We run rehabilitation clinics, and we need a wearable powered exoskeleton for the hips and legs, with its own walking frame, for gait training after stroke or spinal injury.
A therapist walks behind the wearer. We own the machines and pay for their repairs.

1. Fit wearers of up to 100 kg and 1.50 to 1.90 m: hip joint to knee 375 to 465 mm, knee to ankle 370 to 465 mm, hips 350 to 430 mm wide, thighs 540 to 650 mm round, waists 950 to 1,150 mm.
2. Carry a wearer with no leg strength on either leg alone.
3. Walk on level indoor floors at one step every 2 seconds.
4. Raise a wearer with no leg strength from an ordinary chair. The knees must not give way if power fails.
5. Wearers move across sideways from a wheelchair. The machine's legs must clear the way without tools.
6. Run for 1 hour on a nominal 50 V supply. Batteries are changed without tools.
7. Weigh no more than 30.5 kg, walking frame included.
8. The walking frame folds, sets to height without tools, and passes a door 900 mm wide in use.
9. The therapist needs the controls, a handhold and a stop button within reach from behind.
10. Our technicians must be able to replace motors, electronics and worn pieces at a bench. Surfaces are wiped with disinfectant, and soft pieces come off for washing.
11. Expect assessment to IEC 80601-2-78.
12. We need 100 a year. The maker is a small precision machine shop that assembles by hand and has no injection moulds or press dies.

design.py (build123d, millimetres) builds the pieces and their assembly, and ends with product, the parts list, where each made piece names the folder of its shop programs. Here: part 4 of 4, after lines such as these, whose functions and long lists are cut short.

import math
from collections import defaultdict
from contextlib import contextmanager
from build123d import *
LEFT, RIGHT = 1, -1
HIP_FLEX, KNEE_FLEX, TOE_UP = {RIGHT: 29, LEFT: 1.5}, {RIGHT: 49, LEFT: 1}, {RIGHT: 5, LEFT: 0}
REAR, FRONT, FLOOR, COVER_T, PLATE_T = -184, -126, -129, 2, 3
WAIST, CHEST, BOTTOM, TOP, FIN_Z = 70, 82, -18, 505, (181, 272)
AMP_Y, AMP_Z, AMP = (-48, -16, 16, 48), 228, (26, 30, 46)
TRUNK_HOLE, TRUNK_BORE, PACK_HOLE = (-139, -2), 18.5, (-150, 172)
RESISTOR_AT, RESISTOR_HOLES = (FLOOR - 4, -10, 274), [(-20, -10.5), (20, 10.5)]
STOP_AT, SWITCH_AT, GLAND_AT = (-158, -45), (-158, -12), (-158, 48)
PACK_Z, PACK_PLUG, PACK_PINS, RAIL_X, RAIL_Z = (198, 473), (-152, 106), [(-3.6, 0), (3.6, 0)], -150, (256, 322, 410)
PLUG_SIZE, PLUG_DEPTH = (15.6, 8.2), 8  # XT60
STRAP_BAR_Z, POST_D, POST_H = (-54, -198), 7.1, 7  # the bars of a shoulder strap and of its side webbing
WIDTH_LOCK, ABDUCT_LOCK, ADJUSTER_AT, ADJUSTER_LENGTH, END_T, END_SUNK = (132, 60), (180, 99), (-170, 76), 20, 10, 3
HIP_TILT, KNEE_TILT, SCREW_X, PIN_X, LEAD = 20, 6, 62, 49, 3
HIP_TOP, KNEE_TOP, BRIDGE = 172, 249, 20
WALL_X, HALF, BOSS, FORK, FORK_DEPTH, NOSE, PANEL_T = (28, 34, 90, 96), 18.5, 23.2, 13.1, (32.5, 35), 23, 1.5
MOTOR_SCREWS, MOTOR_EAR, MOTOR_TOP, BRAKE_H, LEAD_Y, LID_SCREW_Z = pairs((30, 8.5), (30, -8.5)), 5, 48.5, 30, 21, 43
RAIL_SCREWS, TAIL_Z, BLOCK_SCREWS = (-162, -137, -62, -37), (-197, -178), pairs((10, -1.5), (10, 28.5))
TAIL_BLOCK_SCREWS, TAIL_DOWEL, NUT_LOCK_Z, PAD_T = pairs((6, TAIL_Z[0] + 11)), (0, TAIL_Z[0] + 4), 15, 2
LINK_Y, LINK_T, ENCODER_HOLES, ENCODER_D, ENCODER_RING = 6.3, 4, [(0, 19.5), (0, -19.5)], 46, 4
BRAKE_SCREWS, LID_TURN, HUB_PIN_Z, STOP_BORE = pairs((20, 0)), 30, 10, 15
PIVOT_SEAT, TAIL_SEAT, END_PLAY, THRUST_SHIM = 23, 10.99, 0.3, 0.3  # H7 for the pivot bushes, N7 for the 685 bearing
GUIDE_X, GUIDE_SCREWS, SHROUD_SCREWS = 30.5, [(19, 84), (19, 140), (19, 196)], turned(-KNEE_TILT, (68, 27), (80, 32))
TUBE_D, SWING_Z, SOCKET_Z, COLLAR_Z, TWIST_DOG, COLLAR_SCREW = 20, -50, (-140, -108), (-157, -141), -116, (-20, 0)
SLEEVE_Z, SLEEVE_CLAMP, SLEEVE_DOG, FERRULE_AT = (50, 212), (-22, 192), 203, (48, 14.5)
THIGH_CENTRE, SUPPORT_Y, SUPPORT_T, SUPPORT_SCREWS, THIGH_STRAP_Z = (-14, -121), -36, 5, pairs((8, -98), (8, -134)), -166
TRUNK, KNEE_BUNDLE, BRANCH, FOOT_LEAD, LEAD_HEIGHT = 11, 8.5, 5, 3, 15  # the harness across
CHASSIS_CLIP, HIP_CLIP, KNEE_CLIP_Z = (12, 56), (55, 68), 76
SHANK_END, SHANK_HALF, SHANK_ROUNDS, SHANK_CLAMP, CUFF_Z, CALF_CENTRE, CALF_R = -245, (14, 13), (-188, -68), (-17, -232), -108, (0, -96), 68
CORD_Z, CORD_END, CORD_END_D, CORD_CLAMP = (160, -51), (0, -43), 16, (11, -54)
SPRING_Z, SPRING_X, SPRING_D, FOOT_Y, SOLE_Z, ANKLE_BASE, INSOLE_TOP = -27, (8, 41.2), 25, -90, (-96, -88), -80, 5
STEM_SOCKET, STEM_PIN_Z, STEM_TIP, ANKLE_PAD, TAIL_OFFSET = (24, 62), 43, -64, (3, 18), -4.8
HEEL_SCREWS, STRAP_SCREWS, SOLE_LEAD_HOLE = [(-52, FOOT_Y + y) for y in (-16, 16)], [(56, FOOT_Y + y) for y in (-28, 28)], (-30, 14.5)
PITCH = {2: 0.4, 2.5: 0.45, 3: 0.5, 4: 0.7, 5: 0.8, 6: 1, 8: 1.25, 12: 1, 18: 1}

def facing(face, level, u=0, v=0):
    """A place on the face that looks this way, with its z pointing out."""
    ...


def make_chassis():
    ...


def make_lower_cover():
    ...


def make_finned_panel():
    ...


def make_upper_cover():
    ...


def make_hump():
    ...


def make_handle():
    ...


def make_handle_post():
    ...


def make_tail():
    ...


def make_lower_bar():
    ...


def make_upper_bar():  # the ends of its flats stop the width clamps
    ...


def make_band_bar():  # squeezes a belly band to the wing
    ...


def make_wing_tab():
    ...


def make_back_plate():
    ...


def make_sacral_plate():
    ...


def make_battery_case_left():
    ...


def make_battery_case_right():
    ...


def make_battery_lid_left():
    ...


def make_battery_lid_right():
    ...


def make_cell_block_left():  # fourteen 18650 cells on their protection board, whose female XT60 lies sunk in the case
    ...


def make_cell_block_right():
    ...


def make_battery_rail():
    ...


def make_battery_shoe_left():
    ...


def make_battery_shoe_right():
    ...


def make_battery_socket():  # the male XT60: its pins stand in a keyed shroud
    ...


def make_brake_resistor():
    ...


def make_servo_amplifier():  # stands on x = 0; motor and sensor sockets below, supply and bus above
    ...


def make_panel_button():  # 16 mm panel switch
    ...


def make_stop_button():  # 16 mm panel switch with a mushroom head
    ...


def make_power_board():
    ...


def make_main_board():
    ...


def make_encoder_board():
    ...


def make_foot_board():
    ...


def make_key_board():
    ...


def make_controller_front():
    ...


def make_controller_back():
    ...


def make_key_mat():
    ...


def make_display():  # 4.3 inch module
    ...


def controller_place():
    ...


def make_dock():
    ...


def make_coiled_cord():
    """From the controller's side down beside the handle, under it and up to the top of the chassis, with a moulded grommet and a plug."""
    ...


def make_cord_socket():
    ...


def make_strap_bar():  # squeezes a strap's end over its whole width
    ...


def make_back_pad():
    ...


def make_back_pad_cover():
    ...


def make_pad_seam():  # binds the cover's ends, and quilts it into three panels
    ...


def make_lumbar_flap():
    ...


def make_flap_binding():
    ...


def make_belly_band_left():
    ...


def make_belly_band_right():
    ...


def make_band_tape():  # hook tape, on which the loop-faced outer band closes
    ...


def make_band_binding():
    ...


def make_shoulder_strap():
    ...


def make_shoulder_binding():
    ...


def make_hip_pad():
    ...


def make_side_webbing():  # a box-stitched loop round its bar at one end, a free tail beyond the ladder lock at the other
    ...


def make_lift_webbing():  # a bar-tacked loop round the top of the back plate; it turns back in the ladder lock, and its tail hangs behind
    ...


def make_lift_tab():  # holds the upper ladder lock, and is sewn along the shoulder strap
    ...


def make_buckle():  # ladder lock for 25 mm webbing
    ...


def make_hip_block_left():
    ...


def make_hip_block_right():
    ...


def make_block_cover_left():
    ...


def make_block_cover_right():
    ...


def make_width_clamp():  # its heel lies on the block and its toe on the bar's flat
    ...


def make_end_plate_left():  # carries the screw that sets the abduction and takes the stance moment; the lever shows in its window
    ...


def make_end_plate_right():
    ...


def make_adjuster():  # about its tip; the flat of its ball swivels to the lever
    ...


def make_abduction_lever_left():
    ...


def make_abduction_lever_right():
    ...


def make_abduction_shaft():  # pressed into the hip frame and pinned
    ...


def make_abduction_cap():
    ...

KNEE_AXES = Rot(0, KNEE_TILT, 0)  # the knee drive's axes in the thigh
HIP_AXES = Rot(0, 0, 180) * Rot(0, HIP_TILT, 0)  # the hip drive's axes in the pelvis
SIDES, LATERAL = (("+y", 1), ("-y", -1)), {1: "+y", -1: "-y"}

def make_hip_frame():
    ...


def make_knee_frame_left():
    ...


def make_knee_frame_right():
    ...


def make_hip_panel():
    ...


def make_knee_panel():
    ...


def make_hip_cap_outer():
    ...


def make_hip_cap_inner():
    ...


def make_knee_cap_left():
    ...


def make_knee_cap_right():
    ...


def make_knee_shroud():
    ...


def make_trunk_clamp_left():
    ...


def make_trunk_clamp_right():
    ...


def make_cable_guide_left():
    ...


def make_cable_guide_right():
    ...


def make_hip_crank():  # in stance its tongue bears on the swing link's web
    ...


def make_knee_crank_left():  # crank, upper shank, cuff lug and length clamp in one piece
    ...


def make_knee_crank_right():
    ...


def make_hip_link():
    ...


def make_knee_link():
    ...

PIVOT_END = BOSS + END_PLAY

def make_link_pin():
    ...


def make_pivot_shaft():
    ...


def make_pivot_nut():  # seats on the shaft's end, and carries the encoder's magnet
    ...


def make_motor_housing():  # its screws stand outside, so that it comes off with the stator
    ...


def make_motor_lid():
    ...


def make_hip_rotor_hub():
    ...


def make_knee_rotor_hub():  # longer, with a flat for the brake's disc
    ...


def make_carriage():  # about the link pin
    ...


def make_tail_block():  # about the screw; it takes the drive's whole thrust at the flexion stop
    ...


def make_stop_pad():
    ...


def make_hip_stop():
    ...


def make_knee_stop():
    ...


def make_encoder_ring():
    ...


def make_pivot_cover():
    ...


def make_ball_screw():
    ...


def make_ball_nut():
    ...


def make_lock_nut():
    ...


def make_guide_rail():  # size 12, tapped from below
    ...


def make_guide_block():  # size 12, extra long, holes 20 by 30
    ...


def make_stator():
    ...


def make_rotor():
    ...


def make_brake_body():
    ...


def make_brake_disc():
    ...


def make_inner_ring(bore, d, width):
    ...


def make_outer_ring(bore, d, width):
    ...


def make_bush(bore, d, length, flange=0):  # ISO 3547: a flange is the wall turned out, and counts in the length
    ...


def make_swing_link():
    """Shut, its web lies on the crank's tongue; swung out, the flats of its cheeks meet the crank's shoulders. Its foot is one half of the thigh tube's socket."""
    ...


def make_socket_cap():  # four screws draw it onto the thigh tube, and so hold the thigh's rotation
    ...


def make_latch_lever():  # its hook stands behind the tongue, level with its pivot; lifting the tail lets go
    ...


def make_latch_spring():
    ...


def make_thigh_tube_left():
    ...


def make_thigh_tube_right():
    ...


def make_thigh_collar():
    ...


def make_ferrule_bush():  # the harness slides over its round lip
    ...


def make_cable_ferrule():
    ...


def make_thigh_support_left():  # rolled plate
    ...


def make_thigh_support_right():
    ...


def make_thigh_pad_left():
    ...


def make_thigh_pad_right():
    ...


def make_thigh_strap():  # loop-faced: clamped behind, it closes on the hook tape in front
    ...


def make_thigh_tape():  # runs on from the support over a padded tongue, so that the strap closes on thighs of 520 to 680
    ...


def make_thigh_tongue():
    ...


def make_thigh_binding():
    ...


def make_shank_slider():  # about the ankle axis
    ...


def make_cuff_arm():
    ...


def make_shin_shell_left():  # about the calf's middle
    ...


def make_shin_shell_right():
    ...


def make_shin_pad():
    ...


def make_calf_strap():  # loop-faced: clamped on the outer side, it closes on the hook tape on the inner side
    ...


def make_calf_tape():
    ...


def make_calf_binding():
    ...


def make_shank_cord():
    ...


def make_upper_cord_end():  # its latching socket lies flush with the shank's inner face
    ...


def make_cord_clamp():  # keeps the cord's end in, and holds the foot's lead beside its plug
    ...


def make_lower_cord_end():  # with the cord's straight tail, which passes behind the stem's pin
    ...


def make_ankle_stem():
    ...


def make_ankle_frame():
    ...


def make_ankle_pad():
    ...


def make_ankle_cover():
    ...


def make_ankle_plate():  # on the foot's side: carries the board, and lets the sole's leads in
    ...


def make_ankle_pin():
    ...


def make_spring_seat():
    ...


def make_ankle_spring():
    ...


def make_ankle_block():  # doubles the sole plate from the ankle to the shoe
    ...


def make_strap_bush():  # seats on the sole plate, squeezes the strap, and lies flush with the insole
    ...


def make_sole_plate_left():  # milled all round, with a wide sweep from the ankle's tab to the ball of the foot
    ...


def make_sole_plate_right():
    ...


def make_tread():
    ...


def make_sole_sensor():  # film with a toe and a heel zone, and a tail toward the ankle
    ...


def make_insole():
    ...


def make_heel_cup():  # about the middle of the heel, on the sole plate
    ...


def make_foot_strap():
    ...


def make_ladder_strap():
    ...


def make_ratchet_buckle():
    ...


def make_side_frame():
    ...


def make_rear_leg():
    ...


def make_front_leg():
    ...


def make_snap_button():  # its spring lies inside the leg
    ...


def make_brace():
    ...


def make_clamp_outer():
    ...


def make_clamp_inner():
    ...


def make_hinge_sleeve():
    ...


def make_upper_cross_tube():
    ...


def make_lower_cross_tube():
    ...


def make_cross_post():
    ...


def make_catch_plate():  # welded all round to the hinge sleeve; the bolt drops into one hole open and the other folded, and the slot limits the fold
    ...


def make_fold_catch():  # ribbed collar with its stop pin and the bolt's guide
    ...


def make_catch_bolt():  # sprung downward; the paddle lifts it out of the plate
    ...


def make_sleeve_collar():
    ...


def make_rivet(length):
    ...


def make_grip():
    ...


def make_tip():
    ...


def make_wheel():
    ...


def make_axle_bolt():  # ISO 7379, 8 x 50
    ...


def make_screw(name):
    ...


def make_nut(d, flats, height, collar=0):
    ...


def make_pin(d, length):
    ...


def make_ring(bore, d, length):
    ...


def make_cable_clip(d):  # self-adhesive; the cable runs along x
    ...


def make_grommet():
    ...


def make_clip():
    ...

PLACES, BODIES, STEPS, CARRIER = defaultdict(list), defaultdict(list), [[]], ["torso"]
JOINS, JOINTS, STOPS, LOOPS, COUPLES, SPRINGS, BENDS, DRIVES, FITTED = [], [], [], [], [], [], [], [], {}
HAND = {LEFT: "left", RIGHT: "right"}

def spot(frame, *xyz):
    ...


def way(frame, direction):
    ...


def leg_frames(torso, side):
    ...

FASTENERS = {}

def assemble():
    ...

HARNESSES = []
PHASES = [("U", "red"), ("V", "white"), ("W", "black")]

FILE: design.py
SSI = list(zip(("+5V", "CLK+", "CLK-", "DATA-", "DATA+", "GND", "SCREEN"), ("red", "white", "yellow", "green", "blue", "black", "grey")))
SOLE = [("+5V", "red"), ("TOE", "white"), ("HEEL", "blue"), ("GND", "black")]


def terminal(on, by, frame, at, out, row="+y", **more):
    return {"on": on, "by": by, "at": spot(frame, *at), "out": way(frame, out), "row": way(frame, row), **more}


def socket(board, reference):
    return {"board": board, "ref": reference}


def station(frame, at, along, **more):
    return {"at": spot(frame, *at), "along": way(frame, along), **more}


def cores(a, b, nets, size, amps):
    return [[net, f"{a}.{pin}", f"{b}.{pin}", f"{size} {colour}", amps] for pin, (net, colour) in enumerate(nets, 1)]


def amplifier(torso, y, by, x, across, end, **more):
    return terminal(f"Servo amplifier-{AMP_Y.index(y) + 1}", by, torso, (x, y + across, AMP_Z + end * AMP[2] / 2), (0, 0, end), **more)


def wire_leg(torso, side):
    pelvis, thigh, knee, shank, upright = leg_frames(torso, side)
    hand, hip = HAND[side], pelvis * HIP_AXES
    ends, runs, wires, cables = {}, [], [], []

    def own(x, y, z):
        return x, side * y, z

    def by_way_of(frame, *spots):
        return [spot(frame, *own(*s)) for s in spots]

    def run(a, length, b, spots=(), **more):
        runs.append({"via": [a, length, *spots, b], **more})

    holds = {"fan": station(torso, own(-146, 17, 128), own(-0.2, 0.2, 1)),
             "chassis": station(torso, own(FLOOR - 1 - TRUNK / 2, *CHASSIS_CLIP), "-z", by=FITTED[hand, "chassis clip"]),
             "grommet": station(torso, own(TRUNK_HOLE[0], WAIST - 3, TRUNK_HOLE[1]), LATERAL[side], by=FITTED[hand, "grommet"], after=FITTED[hand, "grommet"]),
             "hip": station(hip, own(HIP_CLIP[0], HALF + PANEL_T + TRUNK / 2, HIP_CLIP[1]), "-x", by=f"Trunk clamp {hand}-1", after=f"Trunk clamp {hand}-1"),
             "shank": station(shank, own(CORD_CLAMP[0], -15.5 - LEAD_HEIGHT, CORD_END[1]), "-z", by=FITTED[hand, "cord clamp"]),
             "guide": station(knee, own(GUIDE_X, HALF + PANEL_T + KNEE_BUNDLE / 2, 74), "+z", by=f"Cable guide {hand}-1", after=f"Cable guide {hand}-1"),
             "knee": station(knee, own(GUIDE_X, 25, 184), (0.15, 0, 1)),
             "branch": station(knee, own(GUIDE_X, -HALF - PANEL_T - 1 - BRANCH / 2, KNEE_CLIP_Z), "-z", by=FITTED[hand, "knee clip"])}
    run("fan", 80, "chassis", cover="braid")
    run("chassis", 100, "grommet", by_way_of(torso, (-138, 24, 11)), cover="braid")
    run("grommet", 215, "hip", by_way_of(torso, (-134, 105, 14), (-134, 135, 52), (-128, 170, 52), (-108, 186, 36)), cover="braid")
    run("hip", 740, "guide", by_way_of(pelvis, (-20, -26, 52), (30, -8, 30)) + by_way_of(thigh, (50, 10, -50), (*FERRULE_AT, COLLAR_Z[1]), (*FERRULE_AT, -185))
        + by_way_of(knee, (62, 35, 183), (122, 40, 100), (128, 38, 25), (74, 32, -14), (33, 26, 25)), cover="braid")
    run("guide", 112, "knee", by_way_of(knee, (GUIDE_X, 26, 140)))
    run("guide", 120, "branch", by_way_of(knee, (GUIDE_X, 22, 102), (GUIDE_X, 0, 120), (GUIDE_X, -22, 102)))
    for kind, y, axes, height in (("hip", AMP_Y[3], hip, HIP_TOP), ("knee", AMP_Y[2], knee * KNEE_AXES, KNEE_TOP)):
        name, top, lengths = f"{hand} {kind}", axes * Pos(SCREW_X, 0, height), BRANCH_LENGTHS[kind]
        up_the_cap = by_way_of(top, (-26, 16, -14), (-30, 14.5, 3), (-31, 6, 26))
        ends[kind + "_out"] = amplifier(torso, side * y, "MR30", -165, -5, -1, keyed="coloured sleeves")
        inline = [{"by": "MR30", "on": FITTED[name, "frame"], "at": spot(top, *own(*MOTOR_PLUG)), "out": way(top, (2 * k, 0, k)), "row": way(top, (1, 0, -2)), "fitted_in_place": k > 0 or kind == "knee"} for k in (1, -1)]
        ends[kind + "_motor"] = {**inline[1], "mates": f"{name.capitalize()} motor.b"}
        phases = [(f"{kind}_{phase}", colour) for phase, colour in PHASES]
        lead(f"{name.capitalize()} motor", FITTED[name, "stator"], terminal(FITTED[name, "stator"], "lead", top, own(0, LEAD_Y, 12), "-z", "+x", pitch=2), inline[0],
             36, by_way_of(top, (0, LEAD_Y, -2)), phases, "AWG18 PTFE", 6.3)
        run("fan", 85, kind + "_out")
        run(kind, lengths[0], kind + "_motor")
        wires += cores(kind + "_out", kind + "_motor", phases, "AWG18 PTFE", 6.3)
        for sensor, across, length, strip, spots in (("motor", -7, lengths[1], station(top, own(*MOTOR_STRIP[kind]), (0.2 if kind == "hip" else 1.1, 0, 1)), [*up_the_cap, spot(top, -30, -4, 52)]),
                                                     ("joint", 7, lengths[2], station(FITTED[name, "pivot"], (-27, 0, 7), "+x"), [])):
            plug, jacket, board = [f"{kind}_{sensor}_{end}" for end in ("in", "strip", "encoder")]
            ends |= {plug: amplifier(torso, side * y, "JST GH 7", -158, across, -1, keyed="coloured sleeves"), jacket: {"by": "strip", "body": name + " drive", **strip},
                     board: socket(FITTED[name, sensor + " encoder"], "J1")}
            run("fan", 85, plug)
            run("branch" if (kind, sensor) == ("knee", "joint") else kind, length, jacket)
            run(jacket, lengths[3] if spots else 11, board, spots)
            cables.append({"kind": "7x0.05 screened twisted-pair robot cable", "d": 3.2, "from": plug, "to": jacket, "cores": [[net, str(pin), str(pin), colour, 0.02] for pin, (net, colour) in enumerate(SSI, 1)]})
            wires += cores(jacket, board, SSI, "AWG30 PTFE", 0.02)
    ends |= {"brake_out": amplifier(torso, side * y, "JST PH 2", -165, 9, -1), "brake": terminal(FITTED[name, "brake"], "JST PH 2", top, (-25.3, 0, MOTOR_TOP + BRAKE_H), "+z"),
             "foot_in": amplifier(torso, side * y, "JST GH 4", -151, 0, -1), "foot": terminal(FITTED[hand, "cord top"], "JST GH 4", shank, own(-3, -15.5, CORD_END[1]), LATERAL[-side], "+z")}
    run("fan", 85, "brake_out")
    run("knee", 170, "brake", by_way_of(top, (-30, 23, -27)) + up_the_cap)
    run("fan", 80, "foot_in")
    run("branch", 140, "shank", by_way_of(knee, (25, -36, 30), (14, -44, -6)), cover="sleeve")
    run("shank", 33, "foot", by_way_of(shank, (4, -30, -55)), cover="sleeve")
    wires += cores("brake_out", "brake", [("BRAKE+", "brown"), ("BRAKE-", "blue")], "AWG26 PTFE", 0.2) + cores("foot_in", "foot", SOLE, "AWG28 PTFE", 0.01)
    HARNESSES.append({"name": f"{hand.title()} leg", "after": "Block cover right-1", "ends": ends, "holds": holds, "runs": runs, "wires": wires, "cables": cables})

    foot, board = upright * Rot(0, -TOE_UP[side], 0), FITTED[hand, "foot board"]
    lead(f"{hand.title()} ankle", f"@{hand} stem", terminal(FITTED[hand, "cord bottom"], "lead", upright, (TAIL_OFFSET - 2, 0, 17), "-x", pitch=0.8), socket(board, "J1"),
         52, by_way_of(foot, (-20, 2, 17), (-30, 8, 8)), SOLE, "AWG28 PTFE", 0.01)
    x, z = SOLE_LEAD_HOLE
    lead(f"{hand.title()} sole", f"@{hand} sole", terminal(FITTED[hand, "sole sensor"], "lead", foot, own(-24, -43, SOLE_Z[1] + 1), "+z", "+x", pitch=1), socket(board, "J2"),
         62, ["tape", 102, *by_way_of(foot, (x, -22, z - 4), (x, -14, z + 2), (x - 5, 4, 10))], [("TOE_IN", "black"), ("+5V", "black"), ("HEEL_IN", "black")], "AWG28 PTFE", 0.01,
         holds={"tape": station(foot, own(x, -19, -40), "+z", by="tape", on=FITTED[hand, "ankle plate"])})


MOTOR_PLUG, MOTOR_STRIP = (-12, 21.6, -21), {"hip": (-34, 24.5, -44), "knee": (-42, 24.5, -43.5)}
BRANCH_LENGTHS = {"hip": (97, 82, 80, 125), "knee": (50, 22, 60, 154)}  # to the motor, to the two encoder cables' jacket ends, and on up the cap


def lead(name, after, a, b, length, spots, nets, size, amps, cover=None, **more):
    HARNESSES.append({"name": name, "after": after, "ends": {"a": a, "b": b}, "runs": [{"via": ["a", length, *spots, "b"], **({"cover": cover} if cover else {})}],
                      "wires": cores("a", "b", nets, size, amps), **more})


def wire_backpack(torso):
    power, main, keys, face, last = "Power board-1", "Main board-1", "Key board-1", torso * controller_place(), "Sacral plate-1"

    def serial(*nets, plus="+5V"):
        return list(zip((plus, *nets, "GND"), ("red", "white", "green", "black")))

    packs = {hand: terminal(f"Battery socket-{k}", "solder", torso, (PACK_PLUG[0], side * PACK_PLUG[1], PACK_Z[0] - PLUG_DEPTH), "-z", "+x", pitch=7.2) for k, (side, hand) in enumerate(HAND.items(), 1)}
    through = {hand: [spot(torso, PACK_HOLE[0], side * y, PACK_HOLE[1]) for y in (88, 64)] for side, hand in HAND.items()}
    HARNESSES.append({"name": "Batteries", "after": last, "ends": {**packs, "left_inlet": socket(power, "J1"), "right_inlet": {**socket(power, "J10"), "keyed": "either pack may take either inlet"}},
                      "holds": {name: station(torso, (FLOOR - 3, y, z), along, by="tape", on="Chassis-1") for name, y, z, along in (("floor", 46, 210, "+z"), ("upper", 54, 268, "+z"), ("across", -35, 176, "+y"))},
                      "runs": [["left", 150, *through["left"], "floor"], ["right", 142, *through["right"], "across", 104, spot(torso, FLOOR - 4, 34, 180), spot(torso, FLOOR - 3, 45, 196), "floor"],
                               ["floor", 59, "upper", 95, spot(torso, -160, 56, 316), "left_inlet"], ["upper", 120, spot(torso, -166, 47, 325), "right_inlet"]],
                      "wires": cores("left", "left_inlet", [("MID", "black"), ("PACK", "red")], "AWG12 PTFE", 20) + cores("right", "right_inlet", [("GND", "black"), ("MID", "red")], "AWG12 PTFE", 20)})
    for k, y in enumerate(reversed(AMP_Y), 2):
        lead(f"Supply {k - 1}", last, socket(power, f"J{k}"), amplifier(torso, y, "XT30", -166, 0, 1), 65, [], [("GND", "black"), (f"DRIVE{k - 1}", "red")], "AWG18 silicone", 6.5)
    lead("Braking", last, socket(power, "J9"), terminal("Brake resistor-1", "solder", torso * facing("-x", *RESISTOR_AT), (-25, 0, 8), "-x", pitch=6), 110, [], [("BRAKE", "red"), ("CHOP", "blue")], "AWG18 PTFE", 4)
    nodes, bus = [f"amp{k}" for k in range(len(AMP_Y))], [("CANH", "yellow"), ("CANL", "green"), ("GND", "black")]
    HARNESSES.append({"name": "Bus", "after": last, "ends": {"main": socket(main, "J2"), **{node: amplifier(torso, y, "JST GH 3", -153, 0, 1) for node, y in zip(nodes, AMP_Y)}},
                      "holds": {"wall": station(torso, (-158, 4.5 - CHEST, 365), "-z", by="tape", on="Chassis-1")},
                      "runs": [{"via": via, "cover": "twisted"} for via in (["main", 75, "wall", 125, nodes[0]], *[[a, 45, b] for a, b in zip(nodes, nodes[1:])])],
                      "wires": [wire for a, b in zip(["main", *nodes], nodes) for wire in cores(a, b, bus, "AWG30 PTFE", 0.05)]})
    lead("Logic", last, socket(power, "J8"), socket(main, "J1"), 45, [], [*serial("ENABLE", "SENSE", plus="LOGIC>+5V"), ("SENSE_MID", "yellow")], "AWG26 PTFE", 0.5)
    lead("Stop", last, terminal("Stop button-1", "solder", torso, (*STOP_AT, TOP - 22), "-z", pitch=3), socket(power, "J7"), 130, [], [("+5V", "red"), ("COIL1", "orange"), ("+5V", "red"), ("COIL2", "yellow")], "AWG26 PTFE", 0.2, "twisted")
    lead("Switch", last, terminal("Power button-1", "solder", torso, (*SWITCH_AT, TOP - 22), "-z", pitch=5), socket(power, "J6"), 125, [], [("STANDBY", "red"), ("ON", "violet")], "AWG26 PTFE", 0.2, "twisted")
    lead("Port", last, terminal("Cord socket-1", "solder", torso, (*GLAND_AT, TOP - 12), "-z", pitch=1.5), socket(main, "J3"), 70, [], serial("TX", "RX"), "AWG26 PTFE", 0.3)
    lead("Cord", "Coiled cord-1", terminal("Coiled cord-1", "lead", face, (94, 24, -15), "-x", pitch=1), socket(keys, "J1"), 70, [], serial("RX", "TX"), "AWG26 PTFE", 0.3)
    lead("Screen", keys, terminal("Display-1", "JST GH 4", face, (-36, 0, -11), "+x"), socket(keys, "J2"), 35, [], serial("SCREEN", "TOUCH"), "AWG26 PTFE", 0.25)


def harnesses(torso):
    wire_backpack(torso)
    for side in HAND:
        wire_leg(torso, side)
    return HARNESSES


def made(material, finish, *names, **more):
    return {name: {"folder": name.lower().replace(" ", "_"), "material": material, "finish": finish, **more} for name in names}


def both(*names):
    return [f"{name} {hand}" for name in names for hand in HAND.values()]


def bought(name, finish, grams, *threads, **more):
    return {"bought": name, "finish": finish, "grams": grams, **({"threads": list(threads)} if threads else {}), **more}


def thread(d, start, end, male=False, pitch=None):
    return {"male": male, "d": d, "pitch": pitch or PITCH[d], "from": list(start), "to": list(end)}

def parts_list():
    black, grey, plastic, carbon = "#1f2022 anodised aluminium", "#4b4843 anodised aluminium", "#242527 plastic", "#45423b plastic"
    motor, brake = "frameless brushless motor 50 x 14, 48 V 280 W, 0.54 Nm rated, 1.75 Nm peak", "spring-applied brake 48 V 10 W, 3 Nm"
    ball_screw, guide = "ball screw 12 x 3 with machined ends and M18 x 1 nut with wipers", "miniature profile rail guide 12, 153 long, with extra-long block, 63 Nm"
    cord = "retractile cord 4 x AWG28 with moulded end sockets"
    pieces = {  # bearing bores, wrapped bushes, dowels and clinch standoffs are drawn at nominal size, without the oversize that holds them
        **made("aluminium 6061-T6", black, "Chassis", "Handle", "Handle post", "Battery rail", *both("Hip block"), "Motor housing", "Motor lid", "Thigh collar",
               "Ankle frame", "Ankle plate", "Ankle cover"),
        **made("aluminium 6061-T6", grey, "Finned panel", "Abduction cap", "Wing tab"),
        **made("aluminium 7075-T6", black, "Hip frame", *both("Knee frame", "Knee crank", "Thigh support"), "Hip crank", "Carriage", "Tail block", "Swing link", "Socket cap", "Cuff arm", "Ankle block", *both("Sole plate")),
        **made("aluminium 7075-T6", grey, *both("End plate")),
        **made("aluminium 5052-H32", black, "Back plate"),
        **made("aluminium 6063-T6", "#17191b paint", "Side frame", "Brace", "Hinge sleeve", "Upper cross tube", "Lower cross tube", "Cross post"),
        **made("aluminium 6061-T6", "#17191b paint", "Catch plate"),
        **made("aluminium 6063-T6", black, "Rear leg", "Front leg", "Cable ferrule"),
        **made("alloy steel 42CrMo4", "blackened steel", "Link pin", "Hip link", "Knee link", "Abduction shaft", *both("Abduction lever"), "Width clamp", "Spring seat"),  # all 42CrMo4 is bought quenched and tempered
        **made("alloy steel 42CrMo4", "#3c3d40 nickel", "Pivot shaft", *both("Thigh tube"), "Shank slider", "Ankle pin"),
        **made("alloy steel 42CrMo4", "nickel", "Latch lever"),
        **made("alloy steel 42CrMo4", "chrome", "Upper bar", "Lower bar"),
        **made("stainless steel 303", "stainless steel", "Hip rotor hub", "Knee rotor hub", "Pivot nut", "Strap bush"),
        **made("titanium grade 2", "#34353a titanium", "Ankle stem"),
        **made("stainless steel 304", "stainless steel", "Latch spring", "Strap bar", "Band bar"),
        **made("phenolic laminate", carbon, "Sacral plate", "Hip panel", "Knee panel"),
        **made("phenolic laminate", "#565243 plastic", "Lower cover"),
        **made("PA12", plastic, "Upper cover", "Hump", "Dock", "Controller front", "Controller back", "Hip cap outer", "Hip cap inner", "Knee shroud", "Encoder ring", "Pivot cover", "Heel cup", "Clamp outer", "Clamp inner", "Sleeve collar",
               "Hip stop", "Knee stop", "Ferrule bush", "Cord clamp",
               *both("Battery case", "Battery lid", "Battery shoe", "Knee cap", "Cable guide", "Trunk clamp", "Shin shell")),
        **made("PA12", "#46423e plastic", "Tail", *both("Block cover")),
        **made("silicone", "light grey silicone", "Key mat"),
        **made("rubber", "black rubber", "Stop pad", "Ankle pad", "Tread", "Insole"),
        **made("foam", "black foam", "Back pad"),
        **made("fabric", "#26272a fabric", "Back pad cover", "Lumbar flap", *both("Belly band"), "Shoulder strap", "Side webbing", "Lift webbing", "Lift tab", "Thigh strap", "Thigh tongue", "Calf strap", "Shin pad", "Foot strap", "Hip pad", *both("Thigh pad")),
        **made("fabric", "#18191b fabric", "Thigh tape", "Calf tape", "Band tape", "Pad seam", "Flap binding", "Band binding", "Thigh binding", "Calf binding", "Shoulder binding"),
        **made("FR4", "green", "Power board", "Main board", "Encoder board", "Foot board", "Key board"),
        "Stator": bought(motor, "copper", 150), "Rotor": bought(motor, "steel", 34),
        "Brake body": bought(brake, "steel", 380, *[thread(2.5, (*s, BRAKE_H), (*s, BRAKE_H - 8)) for s in ENCODER_HOLES]), "Brake disc": bought(brake, "steel", 25),
        "Ball screw": bought(ball_screw, "steel", 150, thread(10, (0, 0, -1.5), (0, 0, 6), True, 0.75)), "Ball nut": bought(ball_screw, "steel", 54, thread(18, (0, 0, 19), (0, 0, 11), True)),
        "Guide rail": bought(guide, "steel", 100, *[thread(4, (28, 0, z), (20, 0, z)) for z in RAIL_SCREWS]),
        "Guide block": bought(guide, "steel", 64, *[thread(3, (15, *s), (18.5, *s)) for s in BLOCK_SCREWS]),
        **{f"Bearing 685 {ring} ring": {"bought": "BEARING 685"} for ring in ("inner", "outer")},
        **{f"Bearing 7000 {ring} ring": bought("angular contact ball bearing 7000, 10 x 26 x 8", "steel", grams) for ring, grams in (("inner", 6), ("outer", 13))},
        "Link bush": bought("PTFE-lined wrapped bush 8 x 10 x 4", "bronze", 1), "Ankle bush": bought("PTFE-lined flanged bush 12 x 14 x 9", "bronze", 4),
        "Abduction bush": bought("PTFE-lined flanged bush 20 x 23 x 25", "bronze", 22), "Pivot bush": bought("PTFE-lined flanged bush ISO 3547 20 x 23 x 11.5", "bronze", 12),
        "Bar bush": bought("polymer plain bush 16 x 18 x 15", "grey plastic", 1), "Bar liner": bought("polymer plain bush 16 x 18 x 30", "grey plastic", 2),
        "Ankle spring": bought("die compression spring ISO 10243 heavy 25 x 38, 219 N/mm", "red paint", 52),
        "Servo amplifier": bought("servo drive module 100 V 10 A, 20 A peak, CANopen, with brake output", "aluminium", 60),
        **{name: bought("lithium-ion block 7S2P of 18650 cells, 25.2 V 7 Ah, with protection board, thermistor and female XT60", "blue plastic", 760) for name in both("Cell block")},
        "Battery socket": bought("XT60 socket, male", "yellow plastic", 4), "Brake resistor": bought("aluminium-housed wirewound resistor 15 ohm 50 W", "aluminium", 32),
        "Stop button": bought("latching stop button 16 mm with 28 mm mushroom head, twist to release, two poles, normally closed, 60 V 1 A", "red plastic", 22, thread(16, (0, 0, 0), (0, 0, -9), True, 1)),
        "Power button": bought("latching push button 16 mm, 60 V 3 A", "black plastic", 12, thread(16, (0, 0, 0), (0, 0, -9), True, 1)),
        "Button nut": bought("panel nut M16 x 1", "steel", 2, thread(16, (0, 0, 0), (0, 0, 3), pitch=1)),
        "Display": bought("4.3 inch colour touch display module with serial port, 5 V 1.2 W", "#cfe6ee plastic", 60),
        "Coiled cord": bought("coiled cord 4 x 0.14 with moulded grommet and push-pull plug", "black rubber", 85, material="rubber"),
        "Shank cord": bought(cord, "black rubber", 14), "Upper cord end": bought(cord, "black plastic", 2), "Lower cord end": bought(cord, "black plastic", 1),
        "Trunk clip": bought("self-adhesive cable clip for 11 mm", "black plastic", 2), "Branch clip": bought("self-adhesive cable clip for 5 mm", "black plastic", 1),
        "Cord socket": bought("push-pull panel socket, 4 pins, M9 x 0.5", "black plastic", 4, thread(9, (0, 0, 0), (0, 0, -12), True, 0.5)),
        "Socket nut": bought("panel nut M9 x 0.5", "steel", 0.6, thread(9, (0, 0, 0), (0, 0, 2), pitch=0.5)), "Wire bush": bought("nylon cable bush 8.5 x 11 x 17", "black plastic", 1),
        "Grommet": bought("split rubber grommet for 11 mm cable", "black rubber", 1, material="rubber"),
        "Sole sensor": bought("force-sensing film insole with toe and heel zones", "grey plastic", 20),
        "Buckle": bought("ladder lock buckle clip for 25 mm webbing", "black plastic", 5), "Ratchet buckle": bought("ratchet buckle for a 20 mm ladder strap", "aluminium", 24),
        "Ladder strap": bought("toothed ladder strap 20 x 3", "black rubber", 11, material="TPU"),
        "Wheel": bought("walker wheel 125 x 24 with plain bore", "#17191b plastic", 150), "Tip": bought("walker tip for 22 mm tube", "#5a5852 rubber", 40, material="rubber"),
        "Grip": bought("hand grip for 25 mm tube", "#2f2e2b rubber", 30, material="rubber"),
        **{name: bought("walker folding catch, glass-filled nylon, with sprung 6 mm steel bolt and paddle", "black plastic", grams) for name, grams in (("Fold catch", 36), ("Catch bolt", 22))},
        "Snap button": bought("double snap button spring clip, 7.5 mm, for 22 mm tube", "steel", 6, flexible=True), "Axle bolt": bought("shoulder screw 8 x 50 M6", "steel", 28, thread(6, (0, 0, -50), (0, 0, -61), True)),
        "Lock nut": bought("self-locking slotted shaft nut GUK M10 x 0.75", "steel", 8, thread(10, (0, 0, 0), (0, 0, 7.6), pitch=0.75)),
        "Nut M4": {"bought": "ISO10511 M4"}, "Nut M6": {"bought": "ISO7040 M6"}, "Washer M6": {"bought": "ISO7089 M6"}, "Washer M8": {"bought": "ISO7089 M8"}, "Clip": {"bought": "DIN6799 6"},
        "Cross pin": bought("hardened dowel pin ISO 8734 8 x 36", "steel", 14), "Swing pin": bought("hardened dowel pin ISO 8734 10 x 36", "steel", 22),
        **{name: {"bought": f"ISO2338 {size}"} for name, size in (("Spring pin", "10x26"), ("Stem pin", "5x26"), ("Latch pin", "4x36"), ("Tail dowel", "5x14"))},
        "Thrust shim": bought("shim ring 21.5 x 25.8, chosen from 0.2 to 0.6", "steel", 0.4),
        "Adjuster": bought("ball-ended thrust screw M8 x 20, flat-faced ball, 9 kN, with locking patch", "blackened steel", 6, thread(8, (0, 0, 3), (0, 0, ADJUSTER_LENGTH), True)),
        "Hub pin": bought("coiled spring pin ISO 8748 3 x 18, heavy duty", "steel", 0.8), "Stop ring": bought("polyurethane bumper washer 15 x 24 x 2, 95 Shore A", "black rubber", 0.7, material="TPU"),
        "Standoff": {"bought": "STANDOFF M3x8"}, "Strap post": {"bought": "STANDOFF M4x7"}, "Rivet": {"bought": "RIVET 4x33"}, "Buckle rivet": {"bought": "RIVET 4x6"},
        "Encoder magnet": bought("diametrically magnetised N45 magnet 6 x 2.5", "nickel", 0.5), "Dock magnet": {"bought": "MAGNET 12x3"}, "Board spacer": bought("nylon spacer 2.7 x 5 x 3", "white plastic", 0.1),
        # screws into metal have a threadlocking patch
        **{piece: {"bought": name, "finish": "stainless steel" if piece in BRIGHT else "blackened steel"} for piece, name in FASTENERS.items()},
    }
    pieces["Pivot shaft"]["threads"] = [thread(12, (0, 0, PIVOT_END), (0, 0, 8))]
    pieces["Pivot nut"]["threads"] = [thread(12, (0, 0, -2), (0, 0, -10), True)]
    return pieces


BRIGHT = ("Cap screw M6x16", "Cap screw M6x20", "Cap screw M8x20", "Button screw M5x14")


def gait():
    """Two strides, from the swing of the right leg: hip, knee and ankle of the leg that lands and of the one that swings next."""
    phases = [((28, 4, 0), (-14, 6, 8)), ((14, 14, -3), (-8, 38, -8)), ((3, 3, 0), (32, 64, 2))]
    moves = []
    for swing in (RIGHT, LEFT) * 2:
        for phase in phases:
            move = {}
            for side, (hip, knee, ankle) in zip((swing, -swing), phase):
                move |= {f"{HAND[side]} hip": hip - HIP_FLEX[side], f"{HAND[side]} knee": knee - KNEE_FLEX[side], f"{HAND[side]} ankle": ankle - TOE_UP[side]}
            moves.append({"move": move, "seconds": 0.55})
    return moves


def wearer(torso):
    """The rated load: the trunk, thighs and lower legs of a limp wearer of 100 kg."""
    loads = [("Back plate-1", spot(torso, 0, 0, 320), 68)]
    for side, hand in HAND.items():
        _, thigh, _, shank, _ = leg_frames(torso, side)
        loads += [(f"Thigh support {hand}-1", spot(thigh, 0, side * THIGH_CENTRE[1], -180), 10), (FITTED[hand, "shell"], spot(shank, 0, side * CALF_CENTRE[1], -260), 6)]
    return [{"on": copy, "at": at, "payload_kg": kg} for copy, at, kg in loads]


def from_root(joints, body="torso"):
    return [j for first in joints if first["on"] == body for j in (first, *from_root(joints, first["moves"]))]


def copies(piece, part):
    return [place * part for place in PLACES[piece]]


def fasteners(piece):
    return copies(piece, make_screw(FASTENERS[piece]))


if __name__ == "__main__":
    torso_place = assemble()
    assembly = Compound(children=[
        *copies("Chassis", make_chassis()),  # Chassis
        *copies("Standoff", make_ring(3, 4.2, 8)),  # Standoff
        *copies("Power board", make_power_board()),  # Power board
        *copies("Main board", make_main_board()),  # Main board
        *copies("Brake resistor", make_brake_resistor()),  # Brake resistor
        *copies("Stop button", make_stop_button()),  # Stop button
        *copies("Button nut", make_nut(16, 19, 3)),  # Button nut
        *copies("Power button", make_panel_button()),  # Power button
        *copies("Cord socket", make_cord_socket()),  # Cord socket
        *copies("Socket nut", make_nut(9, 11, 2)),  # Socket nut
        *copies("Wire bush", make_bush(8.5, 10.96, 17, 13)),  # Wire bush
        *copies("Trunk clip", make_cable_clip(TRUNK)),  # Trunk clip
        *copies("Lower bar", make_lower_bar()),  # Lower bar
        *copies("Upper bar", make_upper_bar()),  # Upper bar
        *copies("Tail", make_tail()),  # Tail
        *copies("Finned panel", make_finned_panel()),  # Finned panel
        *copies("Servo amplifier", make_servo_amplifier()),  # Servo amplifier
        *copies("Battery rail", make_battery_rail()),  # Battery rail
        *copies("Battery shoe left", make_battery_shoe_left()),  # Battery shoe left
        *copies("Battery shoe right", make_battery_shoe_right()),  # Battery shoe right
        *copies("Back plate", make_back_plate()),  # Back plate
        *copies("Strap post", make_ring(4, POST_D, POST_H)),  # Strap post
        *copies("Belly band left", make_belly_band_left()),  # Belly band left
        *copies("Band bar", make_band_bar()),  # Band bar
        *copies("Wing tab", make_wing_tab()),  # Wing tab
        *copies("Belly band right", make_belly_band_right()),  # Belly band right
        *copies("Band tape", make_band_tape()),  # Band tape
        *copies("Band binding", make_band_binding()),  # Band binding
        *copies("Sacral plate", make_sacral_plate()),  # Sacral plate
        *copies("Battery socket", make_battery_socket()),  # Battery socket
        *copies("Hip block left", make_hip_block_left()),  # Hip block left
        *copies("Bar liner", make_bush(16.02, 18, 30)),  # Bar liner
        *copies("Bar bush", make_bush(16.02, 18, 15)),  # Bar bush
        *copies("Abduction bush", make_bush(20, PIVOT_SEAT, 25, 30)),  # Abduction bush
        *copies("Width clamp", make_width_clamp()),  # Width clamp
        *copies("Hip frame", make_hip_frame()),  # Hip frame
        *copies("Abduction shaft", make_abduction_shaft()),  # Abduction shaft
        *copies("Cross pin", make_pin(8, 36)),  # Cross pin
        *copies("Guide rail", make_guide_rail()),  # Guide rail
        *copies("Stop pad", make_stop_pad()),  # Stop pad
        *copies("Stop ring", make_ring(STOP_BORE, 24, PAD_T)),  # Stop ring
        *copies("Carriage", make_carriage()),  # Carriage
        *copies("Guide block", make_guide_block()),  # Guide block
        *copies("Ball nut", make_ball_nut()),  # Ball nut
        *copies("Ball screw", make_ball_screw()),  # Ball screw
        *copies("Bearing 7000 outer ring", make_outer_ring(10, 26, 8)),  # Bearing 7000 outer ring
        *copies("Bearing 7000 inner ring", make_inner_ring(10, 26, 8)),  # Bearing 7000 inner ring
        *copies("Lock nut", make_lock_nut()),  # Lock nut
        *copies("Thrust shim", make_ring(21.5, 25.8, THRUST_SHIM)),  # Thrust shim
        *copies("Motor housing", make_motor_housing()),  # Motor housing
        *copies("Stator", make_stator()),  # Stator
        *copies("Hip rotor hub", make_hip_rotor_hub()),  # Hip rotor hub
        *copies("Rotor", make_rotor()),  # Rotor
        *copies("Hub pin", make_pin(3, 18)),  # Hub pin
        *copies("Encoder magnet", make_ring(0, 6, 2.5)),  # Encoder magnet
        *copies("Motor lid", make_motor_lid()),  # Motor lid
        *copies("Encoder ring", make_encoder_ring()),  # Encoder ring
        *copies("Encoder board", make_encoder_board()),  # Encoder board
        *copies("Pivot bush", make_bush(20, PIVOT_SEAT, 11.5, 30)),  # Pivot bush
        *copies("Hip crank", make_hip_crank()),  # Hip crank
        *copies("Hip link", make_hip_link()),  # Hip link
        *copies("Link bush", make_bush(8, 10, LINK_T)),  # Link bush
        *copies("Link pin", make_link_pin()),  # Link pin
        *copies("Clip", make_clip()),  # Clip
        *copies("Pivot shaft", make_pivot_shaft()),  # Pivot shaft
        *copies("Pivot nut", make_pivot_nut()),  # Pivot nut
        *copies("Tail block", make_tail_block()),  # Tail block
        *copies("Bearing 685 outer ring", make_outer_ring(5, 11, 5)),  # Bearing 685 outer ring
        *copies("Bearing 685 inner ring", make_inner_ring(5, 11, 5)),  # Bearing 685 inner ring
        *copies("Hip stop", make_hip_stop()),  # Hip stop
        *copies("Tail dowel", make_pin(5, 14)),  # Tail dowel
        *copies("Hip cap outer", make_hip_cap_outer()),  # Hip cap outer
        *copies("Hip panel", make_hip_panel()),  # Hip panel
        *copies("Swing link", make_swing_link()),  # Swing link
        *copies("Latch spring", make_latch_spring()),  # Latch spring
        *copies("Latch lever", make_latch_lever()),  # Latch lever
        *copies("Latch pin", make_pin(4, 36)),  # Latch pin
        *copies("Swing pin", make_pin(10, 36)),  # Swing pin
        *copies("Socket cap", make_socket_cap()),  # Socket cap
        *copies("Thigh tube left", make_thigh_tube_left()),  # Thigh tube left
        *copies("Thigh collar", make_thigh_collar()),  # Thigh collar
        *copies("Cable ferrule", make_cable_ferrule()),  # Cable ferrule
        *copies("Ferrule bush", make_ferrule_bush()),  # Ferrule bush
        *copies("Knee frame left", make_knee_frame_left()),  # Knee frame left
        *copies("Knee rotor hub", make_knee_rotor_hub()),  # Knee rotor hub
        *copies("Brake body", make_brake_body()),  # Brake body
        *copies("Brake disc", make_brake_disc()),  # Brake disc
        *copies("Knee crank left", make_knee_crank_left()),  # Knee crank left
        *copies("Knee link", make_knee_link()),  # Knee link
        *copies("Knee stop", make_knee_stop()),  # Knee stop
        *copies("Knee cap left", make_knee_cap_left()),  # Knee cap left
        *copies("Knee shroud", make_knee_shroud()),  # Knee shroud
        *copies("Knee panel", make_knee_panel()),  # Knee panel
        *copies("Branch clip", make_cable_clip(BRANCH)),  # Branch clip
        *copies("Upper cord end", make_upper_cord_end()),  # Upper cord end
        *copies("Cord clamp", make_cord_clamp()),  # Cord clamp
        *copies("Shank cord", make_shank_cord()),  # Shank cord
        *copies("Cuff arm", make_cuff_arm()),  # Cuff arm
        *copies("Shin shell left", make_shin_shell_left()),  # Shin shell left
        *copies("Nut M4", make_nut(4, 7, 3.2, 1.8)),  # Nut M4
        *copies("Shin pad", make_shin_pad()),  # Shin pad
        *copies("Calf tape", make_calf_tape()),  # Calf tape
        *copies("Calf strap", make_calf_strap()),  # Calf strap
        *copies("Calf binding", make_calf_binding()),  # Calf binding
        *copies("Strap bar", make_strap_bar()),  # Strap bar
        *copies("Ankle frame", make_ankle_frame()),  # Ankle frame
        *copies("Ankle pad", make_ankle_pad()),  # Ankle pad
        *copies("Ankle plate", make_ankle_plate()),  # Ankle plate
        *copies("Board spacer", make_ring(2.7, 5, 3)),  # Board spacer
        *copies("Foot board", make_foot_board()),  # Foot board
        *copies("Ankle pin", make_ankle_pin()),  # Ankle pin
        *copies("Ankle stem", make_ankle_stem()),  # Ankle stem
        *copies("Ankle bush", make_bush(12, 14, 9, 20)),  # Ankle bush
        *copies("Spring pin", make_pin(10, 26)),  # Spring pin
        *copies("Shank slider", make_shank_slider()),  # Shank slider
        *copies("Stem pin", make_pin(5, 26)),  # Stem pin
        *copies("Lower cord end", make_lower_cord_end()),  # Lower cord end
        *copies("Ankle spring", make_ankle_spring()),  # Ankle spring
        *copies("Spring seat", make_spring_seat()),  # Spring seat
        *copies("Ankle block", make_ankle_block()),  # Ankle block
        *copies("Sole plate left", make_sole_plate_left()),  # Sole plate left
        *copies("Sole plate right", make_sole_plate_right()),  # Sole plate right
        *copies("Tread", make_tread()),  # Tread
        *copies("Sole sensor", make_sole_sensor()),  # Sole sensor
        *copies("Insole", make_insole()),  # Insole
        *copies("Heel cup", make_heel_cup()),  # Heel cup
        *copies("Foot strap", make_foot_strap()),  # Foot strap
        *copies("Ratchet buckle", make_ratchet_buckle()),  # Ratchet buckle
        *copies("Buckle rivet", make_rivet(6)),  # Buckle rivet
        *copies("Ladder strap", make_ladder_strap()),  # Ladder strap
        *copies("Strap bush", make_strap_bush()),  # Strap bush
        *copies("Ankle cover", make_ankle_cover()),  # Ankle cover
        *copies("Abduction lever left", make_abduction_lever_left()),  # Abduction lever left
        *copies("Abduction cap", make_abduction_cap()),  # Abduction cap
        *copies("End plate left", make_end_plate_left()),  # End plate left
        *copies("End plate right", make_end_plate_right()),  # End plate right
        *copies("Adjuster", make_adjuster()),  # Adjuster
        *copies("Block cover left", make_block_cover_left()),  # Block cover left
        *copies("Hip block right", make_hip_block_right()),  # Hip block right
        *copies("Thigh tube right", make_thigh_tube_right()),  # Thigh tube right
        *copies("Knee frame right", make_knee_frame_right()),  # Knee frame right
        *copies("Knee crank right", make_knee_crank_right()),  # Knee crank right
        *copies("Knee cap right", make_knee_cap_right()),  # Knee cap right
        *copies("Shin shell right", make_shin_shell_right()),  # Shin shell right
        *copies("Abduction lever right", make_abduction_lever_right()),  # Abduction lever right
        *copies("Block cover right", make_block_cover_right()),  # Block cover right
        *copies("Grommet", make_grommet()),  # Grommet
        *copies("Pivot cover", make_pivot_cover()),  # Pivot cover
        *copies("Hip cap inner", make_hip_cap_inner()),  # Hip cap inner
        *copies("Trunk clamp left", make_trunk_clamp_left()),  # Trunk clamp left
        *copies("Hip pad", make_hip_pad()),  # Hip pad
        *copies("Cable guide left", make_cable_guide_left()),  # Cable guide left
        *copies("Thigh support left", make_thigh_support_left()),  # Thigh support left
        *copies("Thigh pad left", make_thigh_pad_left()),  # Thigh pad left
        *copies("Thigh tape", make_thigh_tape()),  # Thigh tape
        *copies("Thigh tongue", make_thigh_tongue()),  # Thigh tongue
        *copies("Thigh strap", make_thigh_strap()),  # Thigh strap
        *copies("Thigh binding", make_thigh_binding()),  # Thigh binding
        *copies("Trunk clamp right", make_trunk_clamp_right()),  # Trunk clamp right
        *copies("Cable guide right", make_cable_guide_right()),  # Cable guide right
        *copies("Thigh support right", make_thigh_support_right()),  # Thigh support right
        *copies("Thigh pad right", make_thigh_pad_right()),  # Thigh pad right
        *copies("Lower cover", make_lower_cover()),  # Lower cover
        *copies("Upper cover", make_upper_cover()),  # Upper cover
        *copies("Hump", make_hump()),  # Hump
        *copies("Handle post", make_handle_post()),  # Handle post
        *copies("Handle", make_handle()),  # Handle
        *copies("Dock", make_dock()),  # Dock
        *copies("Dock magnet", make_ring(0, 12, 3)),  # Dock magnet
        *copies("Battery case left", make_battery_case_left()),  # Battery case left
        *copies("Cell block left", make_cell_block_left()),  # Cell block left
        *copies("Battery lid left", make_battery_lid_left()),  # Battery lid left
        *copies("Battery case right", make_battery_case_right()),  # Battery case right
        *copies("Cell block right", make_cell_block_right()),  # Cell block right
        *copies("Battery lid right", make_battery_lid_right()),  # Battery lid right
        *copies("Controller back", make_controller_back()),  # Controller back
        *copies("Coiled cord", make_coiled_cord()),  # Coiled cord
        *copies("Controller front", make_controller_front()),  # Controller front
        *copies("Display", make_display()),  # Display
        *copies("Key mat", make_key_mat()),  # Key mat
        *copies("Key board", make_key_board()),  # Key board
        *copies("Back pad", make_back_pad()),  # Back pad
        *copies("Back pad cover", make_back_pad_cover()),  # Back pad cover
        *copies("Pad seam", make_pad_seam()),  # Pad seam
        *copies("Lumbar flap", make_lumbar_flap()),  # Lumbar flap
        *copies("Flap binding", make_flap_binding()),  # Flap binding
        *copies("Shoulder strap", make_shoulder_strap()),  # Shoulder strap
        *copies("Shoulder binding", make_shoulder_binding()),  # Shoulder binding
        *copies("Buckle", make_buckle()),  # Buckle
        *copies("Side webbing", make_side_webbing()),  # Side webbing
        *copies("Lift webbing", make_lift_webbing()),  # Lift webbing
        *copies("Lift tab", make_lift_tab()),  # Lift tab
        *copies("Lower cross tube", make_lower_cross_tube()),  # Lower cross tube
        *copies("Cross post", make_cross_post()),  # Cross post
        *copies("Upper cross tube", make_upper_cross_tube()),  # Upper cross tube
        *copies("Hinge sleeve", make_hinge_sleeve()),  # Hinge sleeve
        *copies("Side frame", make_side_frame()),  # Side frame
        *copies("Grip", make_grip()),  # Grip
        *copies("Fold catch", make_fold_catch()),  # Fold catch
        *copies("Catch bolt", make_catch_bolt()),  # Catch bolt
        *copies("Catch plate", make_catch_plate()),  # Catch plate
        *copies("Sleeve collar", make_sleeve_collar()),  # Sleeve collar
        *copies("Rivet", make_rivet(33)),  # Rivet
        *copies("Clamp inner", make_clamp_inner()),  # Clamp inner
        *copies("Brace", make_brace()),  # Brace
        *copies("Clamp outer", make_clamp_outer()),  # Clamp outer
        *copies("Front leg", make_front_leg()),  # Front leg
        *copies("Snap button", make_snap_button()),  # Snap button
        *copies("Rear leg", make_rear_leg()),  # Rear leg
        *copies("Tip", make_tip()),  # Tip
        *copies("Washer M8", make_ring(8.4, 16, 1.6)),  # Washer M8
        *copies("Wheel", make_wheel()),  # Wheel
        *copies("Axle bolt", make_axle_bolt()),  # Axle bolt
        *copies("Washer M6", make_ring(6.4, 12, 1.6)),  # Washer M6
        *copies("Nut M6", make_nut(6, 10, 5.2, 1.8)),  # Nut M6
        *fasteners("Button screw M2.5x10"),  # Button screw M2.5x10
        *fasteners("Button screw M2.5x12"),  # Button screw M2.5x12
        *fasteners("Button screw M2.5x6"),  # Button screw M2.5x6
        *fasteners("Button screw M2.5x8"),  # Button screw M2.5x8
        *fasteners("Button screw M3x10"),  # Button screw M3x10
        *fasteners("Button screw M3x6"),  # Button screw M3x6
        *fasteners("Button screw M3x8"),  # Button screw M3x8
        *fasteners("Button screw M4x10"),  # Button screw M4x10
        *fasteners("Button screw M4x12"),  # Button screw M4x12
        *fasteners("Button screw M4x8"),  # Button screw M4x8
        *fasteners("Button screw M5x14"),  # Button screw M5x14
        *fasteners("Button screw M5x12"),  # Button screw M5x12
        *fasteners("Button screw M5x16"),  # Button screw M5x16
        *fasteners("Button screw M5x20"),  # Button screw M5x20
        *fasteners("Button screw M6x20"),  # Button screw M6x20
        *fasteners("Button screw M6x25"),  # Button screw M6x25
        *fasteners("Cap screw M3x30"),  # Cap screw M3x30
        *fasteners("Cap screw M4x12"),  # Cap screw M4x12
        *fasteners("Cap screw M4x16"),  # Cap screw M4x16
        *fasteners("Cap screw M4x25"),  # Cap screw M4x25
        *fasteners("Cap screw M4x30"),  # Cap screw M4x30
        *fasteners("Cap screw M4x8"),  # Cap screw M4x8
        *fasteners("Cap screw M5x16"),  # Cap screw M5x16
        *fasteners("Cap screw M5x20"),  # Cap screw M5x20
        *fasteners("Cap screw M5x55"),  # Cap screw M5x55
        *fasteners("Cap screw M6x16"),  # Cap screw M6x16
        *fasteners("Cap screw M6x20"),  # Cap screw M6x20
        *fasteners("Cap screw M8x20"),  # Cap screw M8x20
        *fasteners("Countersunk screw M3x8"),  # Countersunk screw M3x8
        *fasteners("Countersunk screw M4x10"),  # Countersunk screw M4x10
        *fasteners("Countersunk screw M4x16"),  # Countersunk screw M4x16
        *fasteners("Countersunk screw M5x16"),  # Countersunk screw M5x16
        *fasteners("Set screw M3x4"),  # Set screw M3x4
        *fasteners("Set screw M4x5"),  # Set screw M4x5
        *fasteners("Set screw M4x6"),  # Set screw M4x6
        *fasteners("Set screw M5x12"),  # Set screw M5x12
        *fasteners("Set screw M6x12"),  # Set screw M6x12
        *fasteners("Set screw M8x12"),  # Set screw M8x12
        *fasteners("Tapping screw 2.2x6.5"),  # Tapping screw 2.2x6.5
        *fasteners("Tapping screw 2.9x13"),  # Tapping screw 2.9x13
        *fasteners("Tapping screw 2.9x9.5"),  # Tapping screw 2.9x9.5
    ])
    product = {
        "name": "Powered gait-training exoskeleton with walker", "yearly": 100,
        "pieces": parts_list(), "bodies": dict(BODIES), "joins": JOINS, "joints": from_root(JOINTS), "stops": STOPS, "loops": LOOPS, "couples": COUPLES, "springs": SPRINGS, "bends": BENDS,
        "harnesses": harnesses(torso_place), "drives": DRIVES, "order": STEPS[0], "show": gait(),
        "balances": True,  # it walks, but the wearer keeps the balance with the walker
        "tools": wearer(torso_place),
        "carries": [{"on": ["Insole-1"], "newtons": 1000}],
        "spec": {"grams": 30500, "volts": 50, "run_hours": 1},
    }
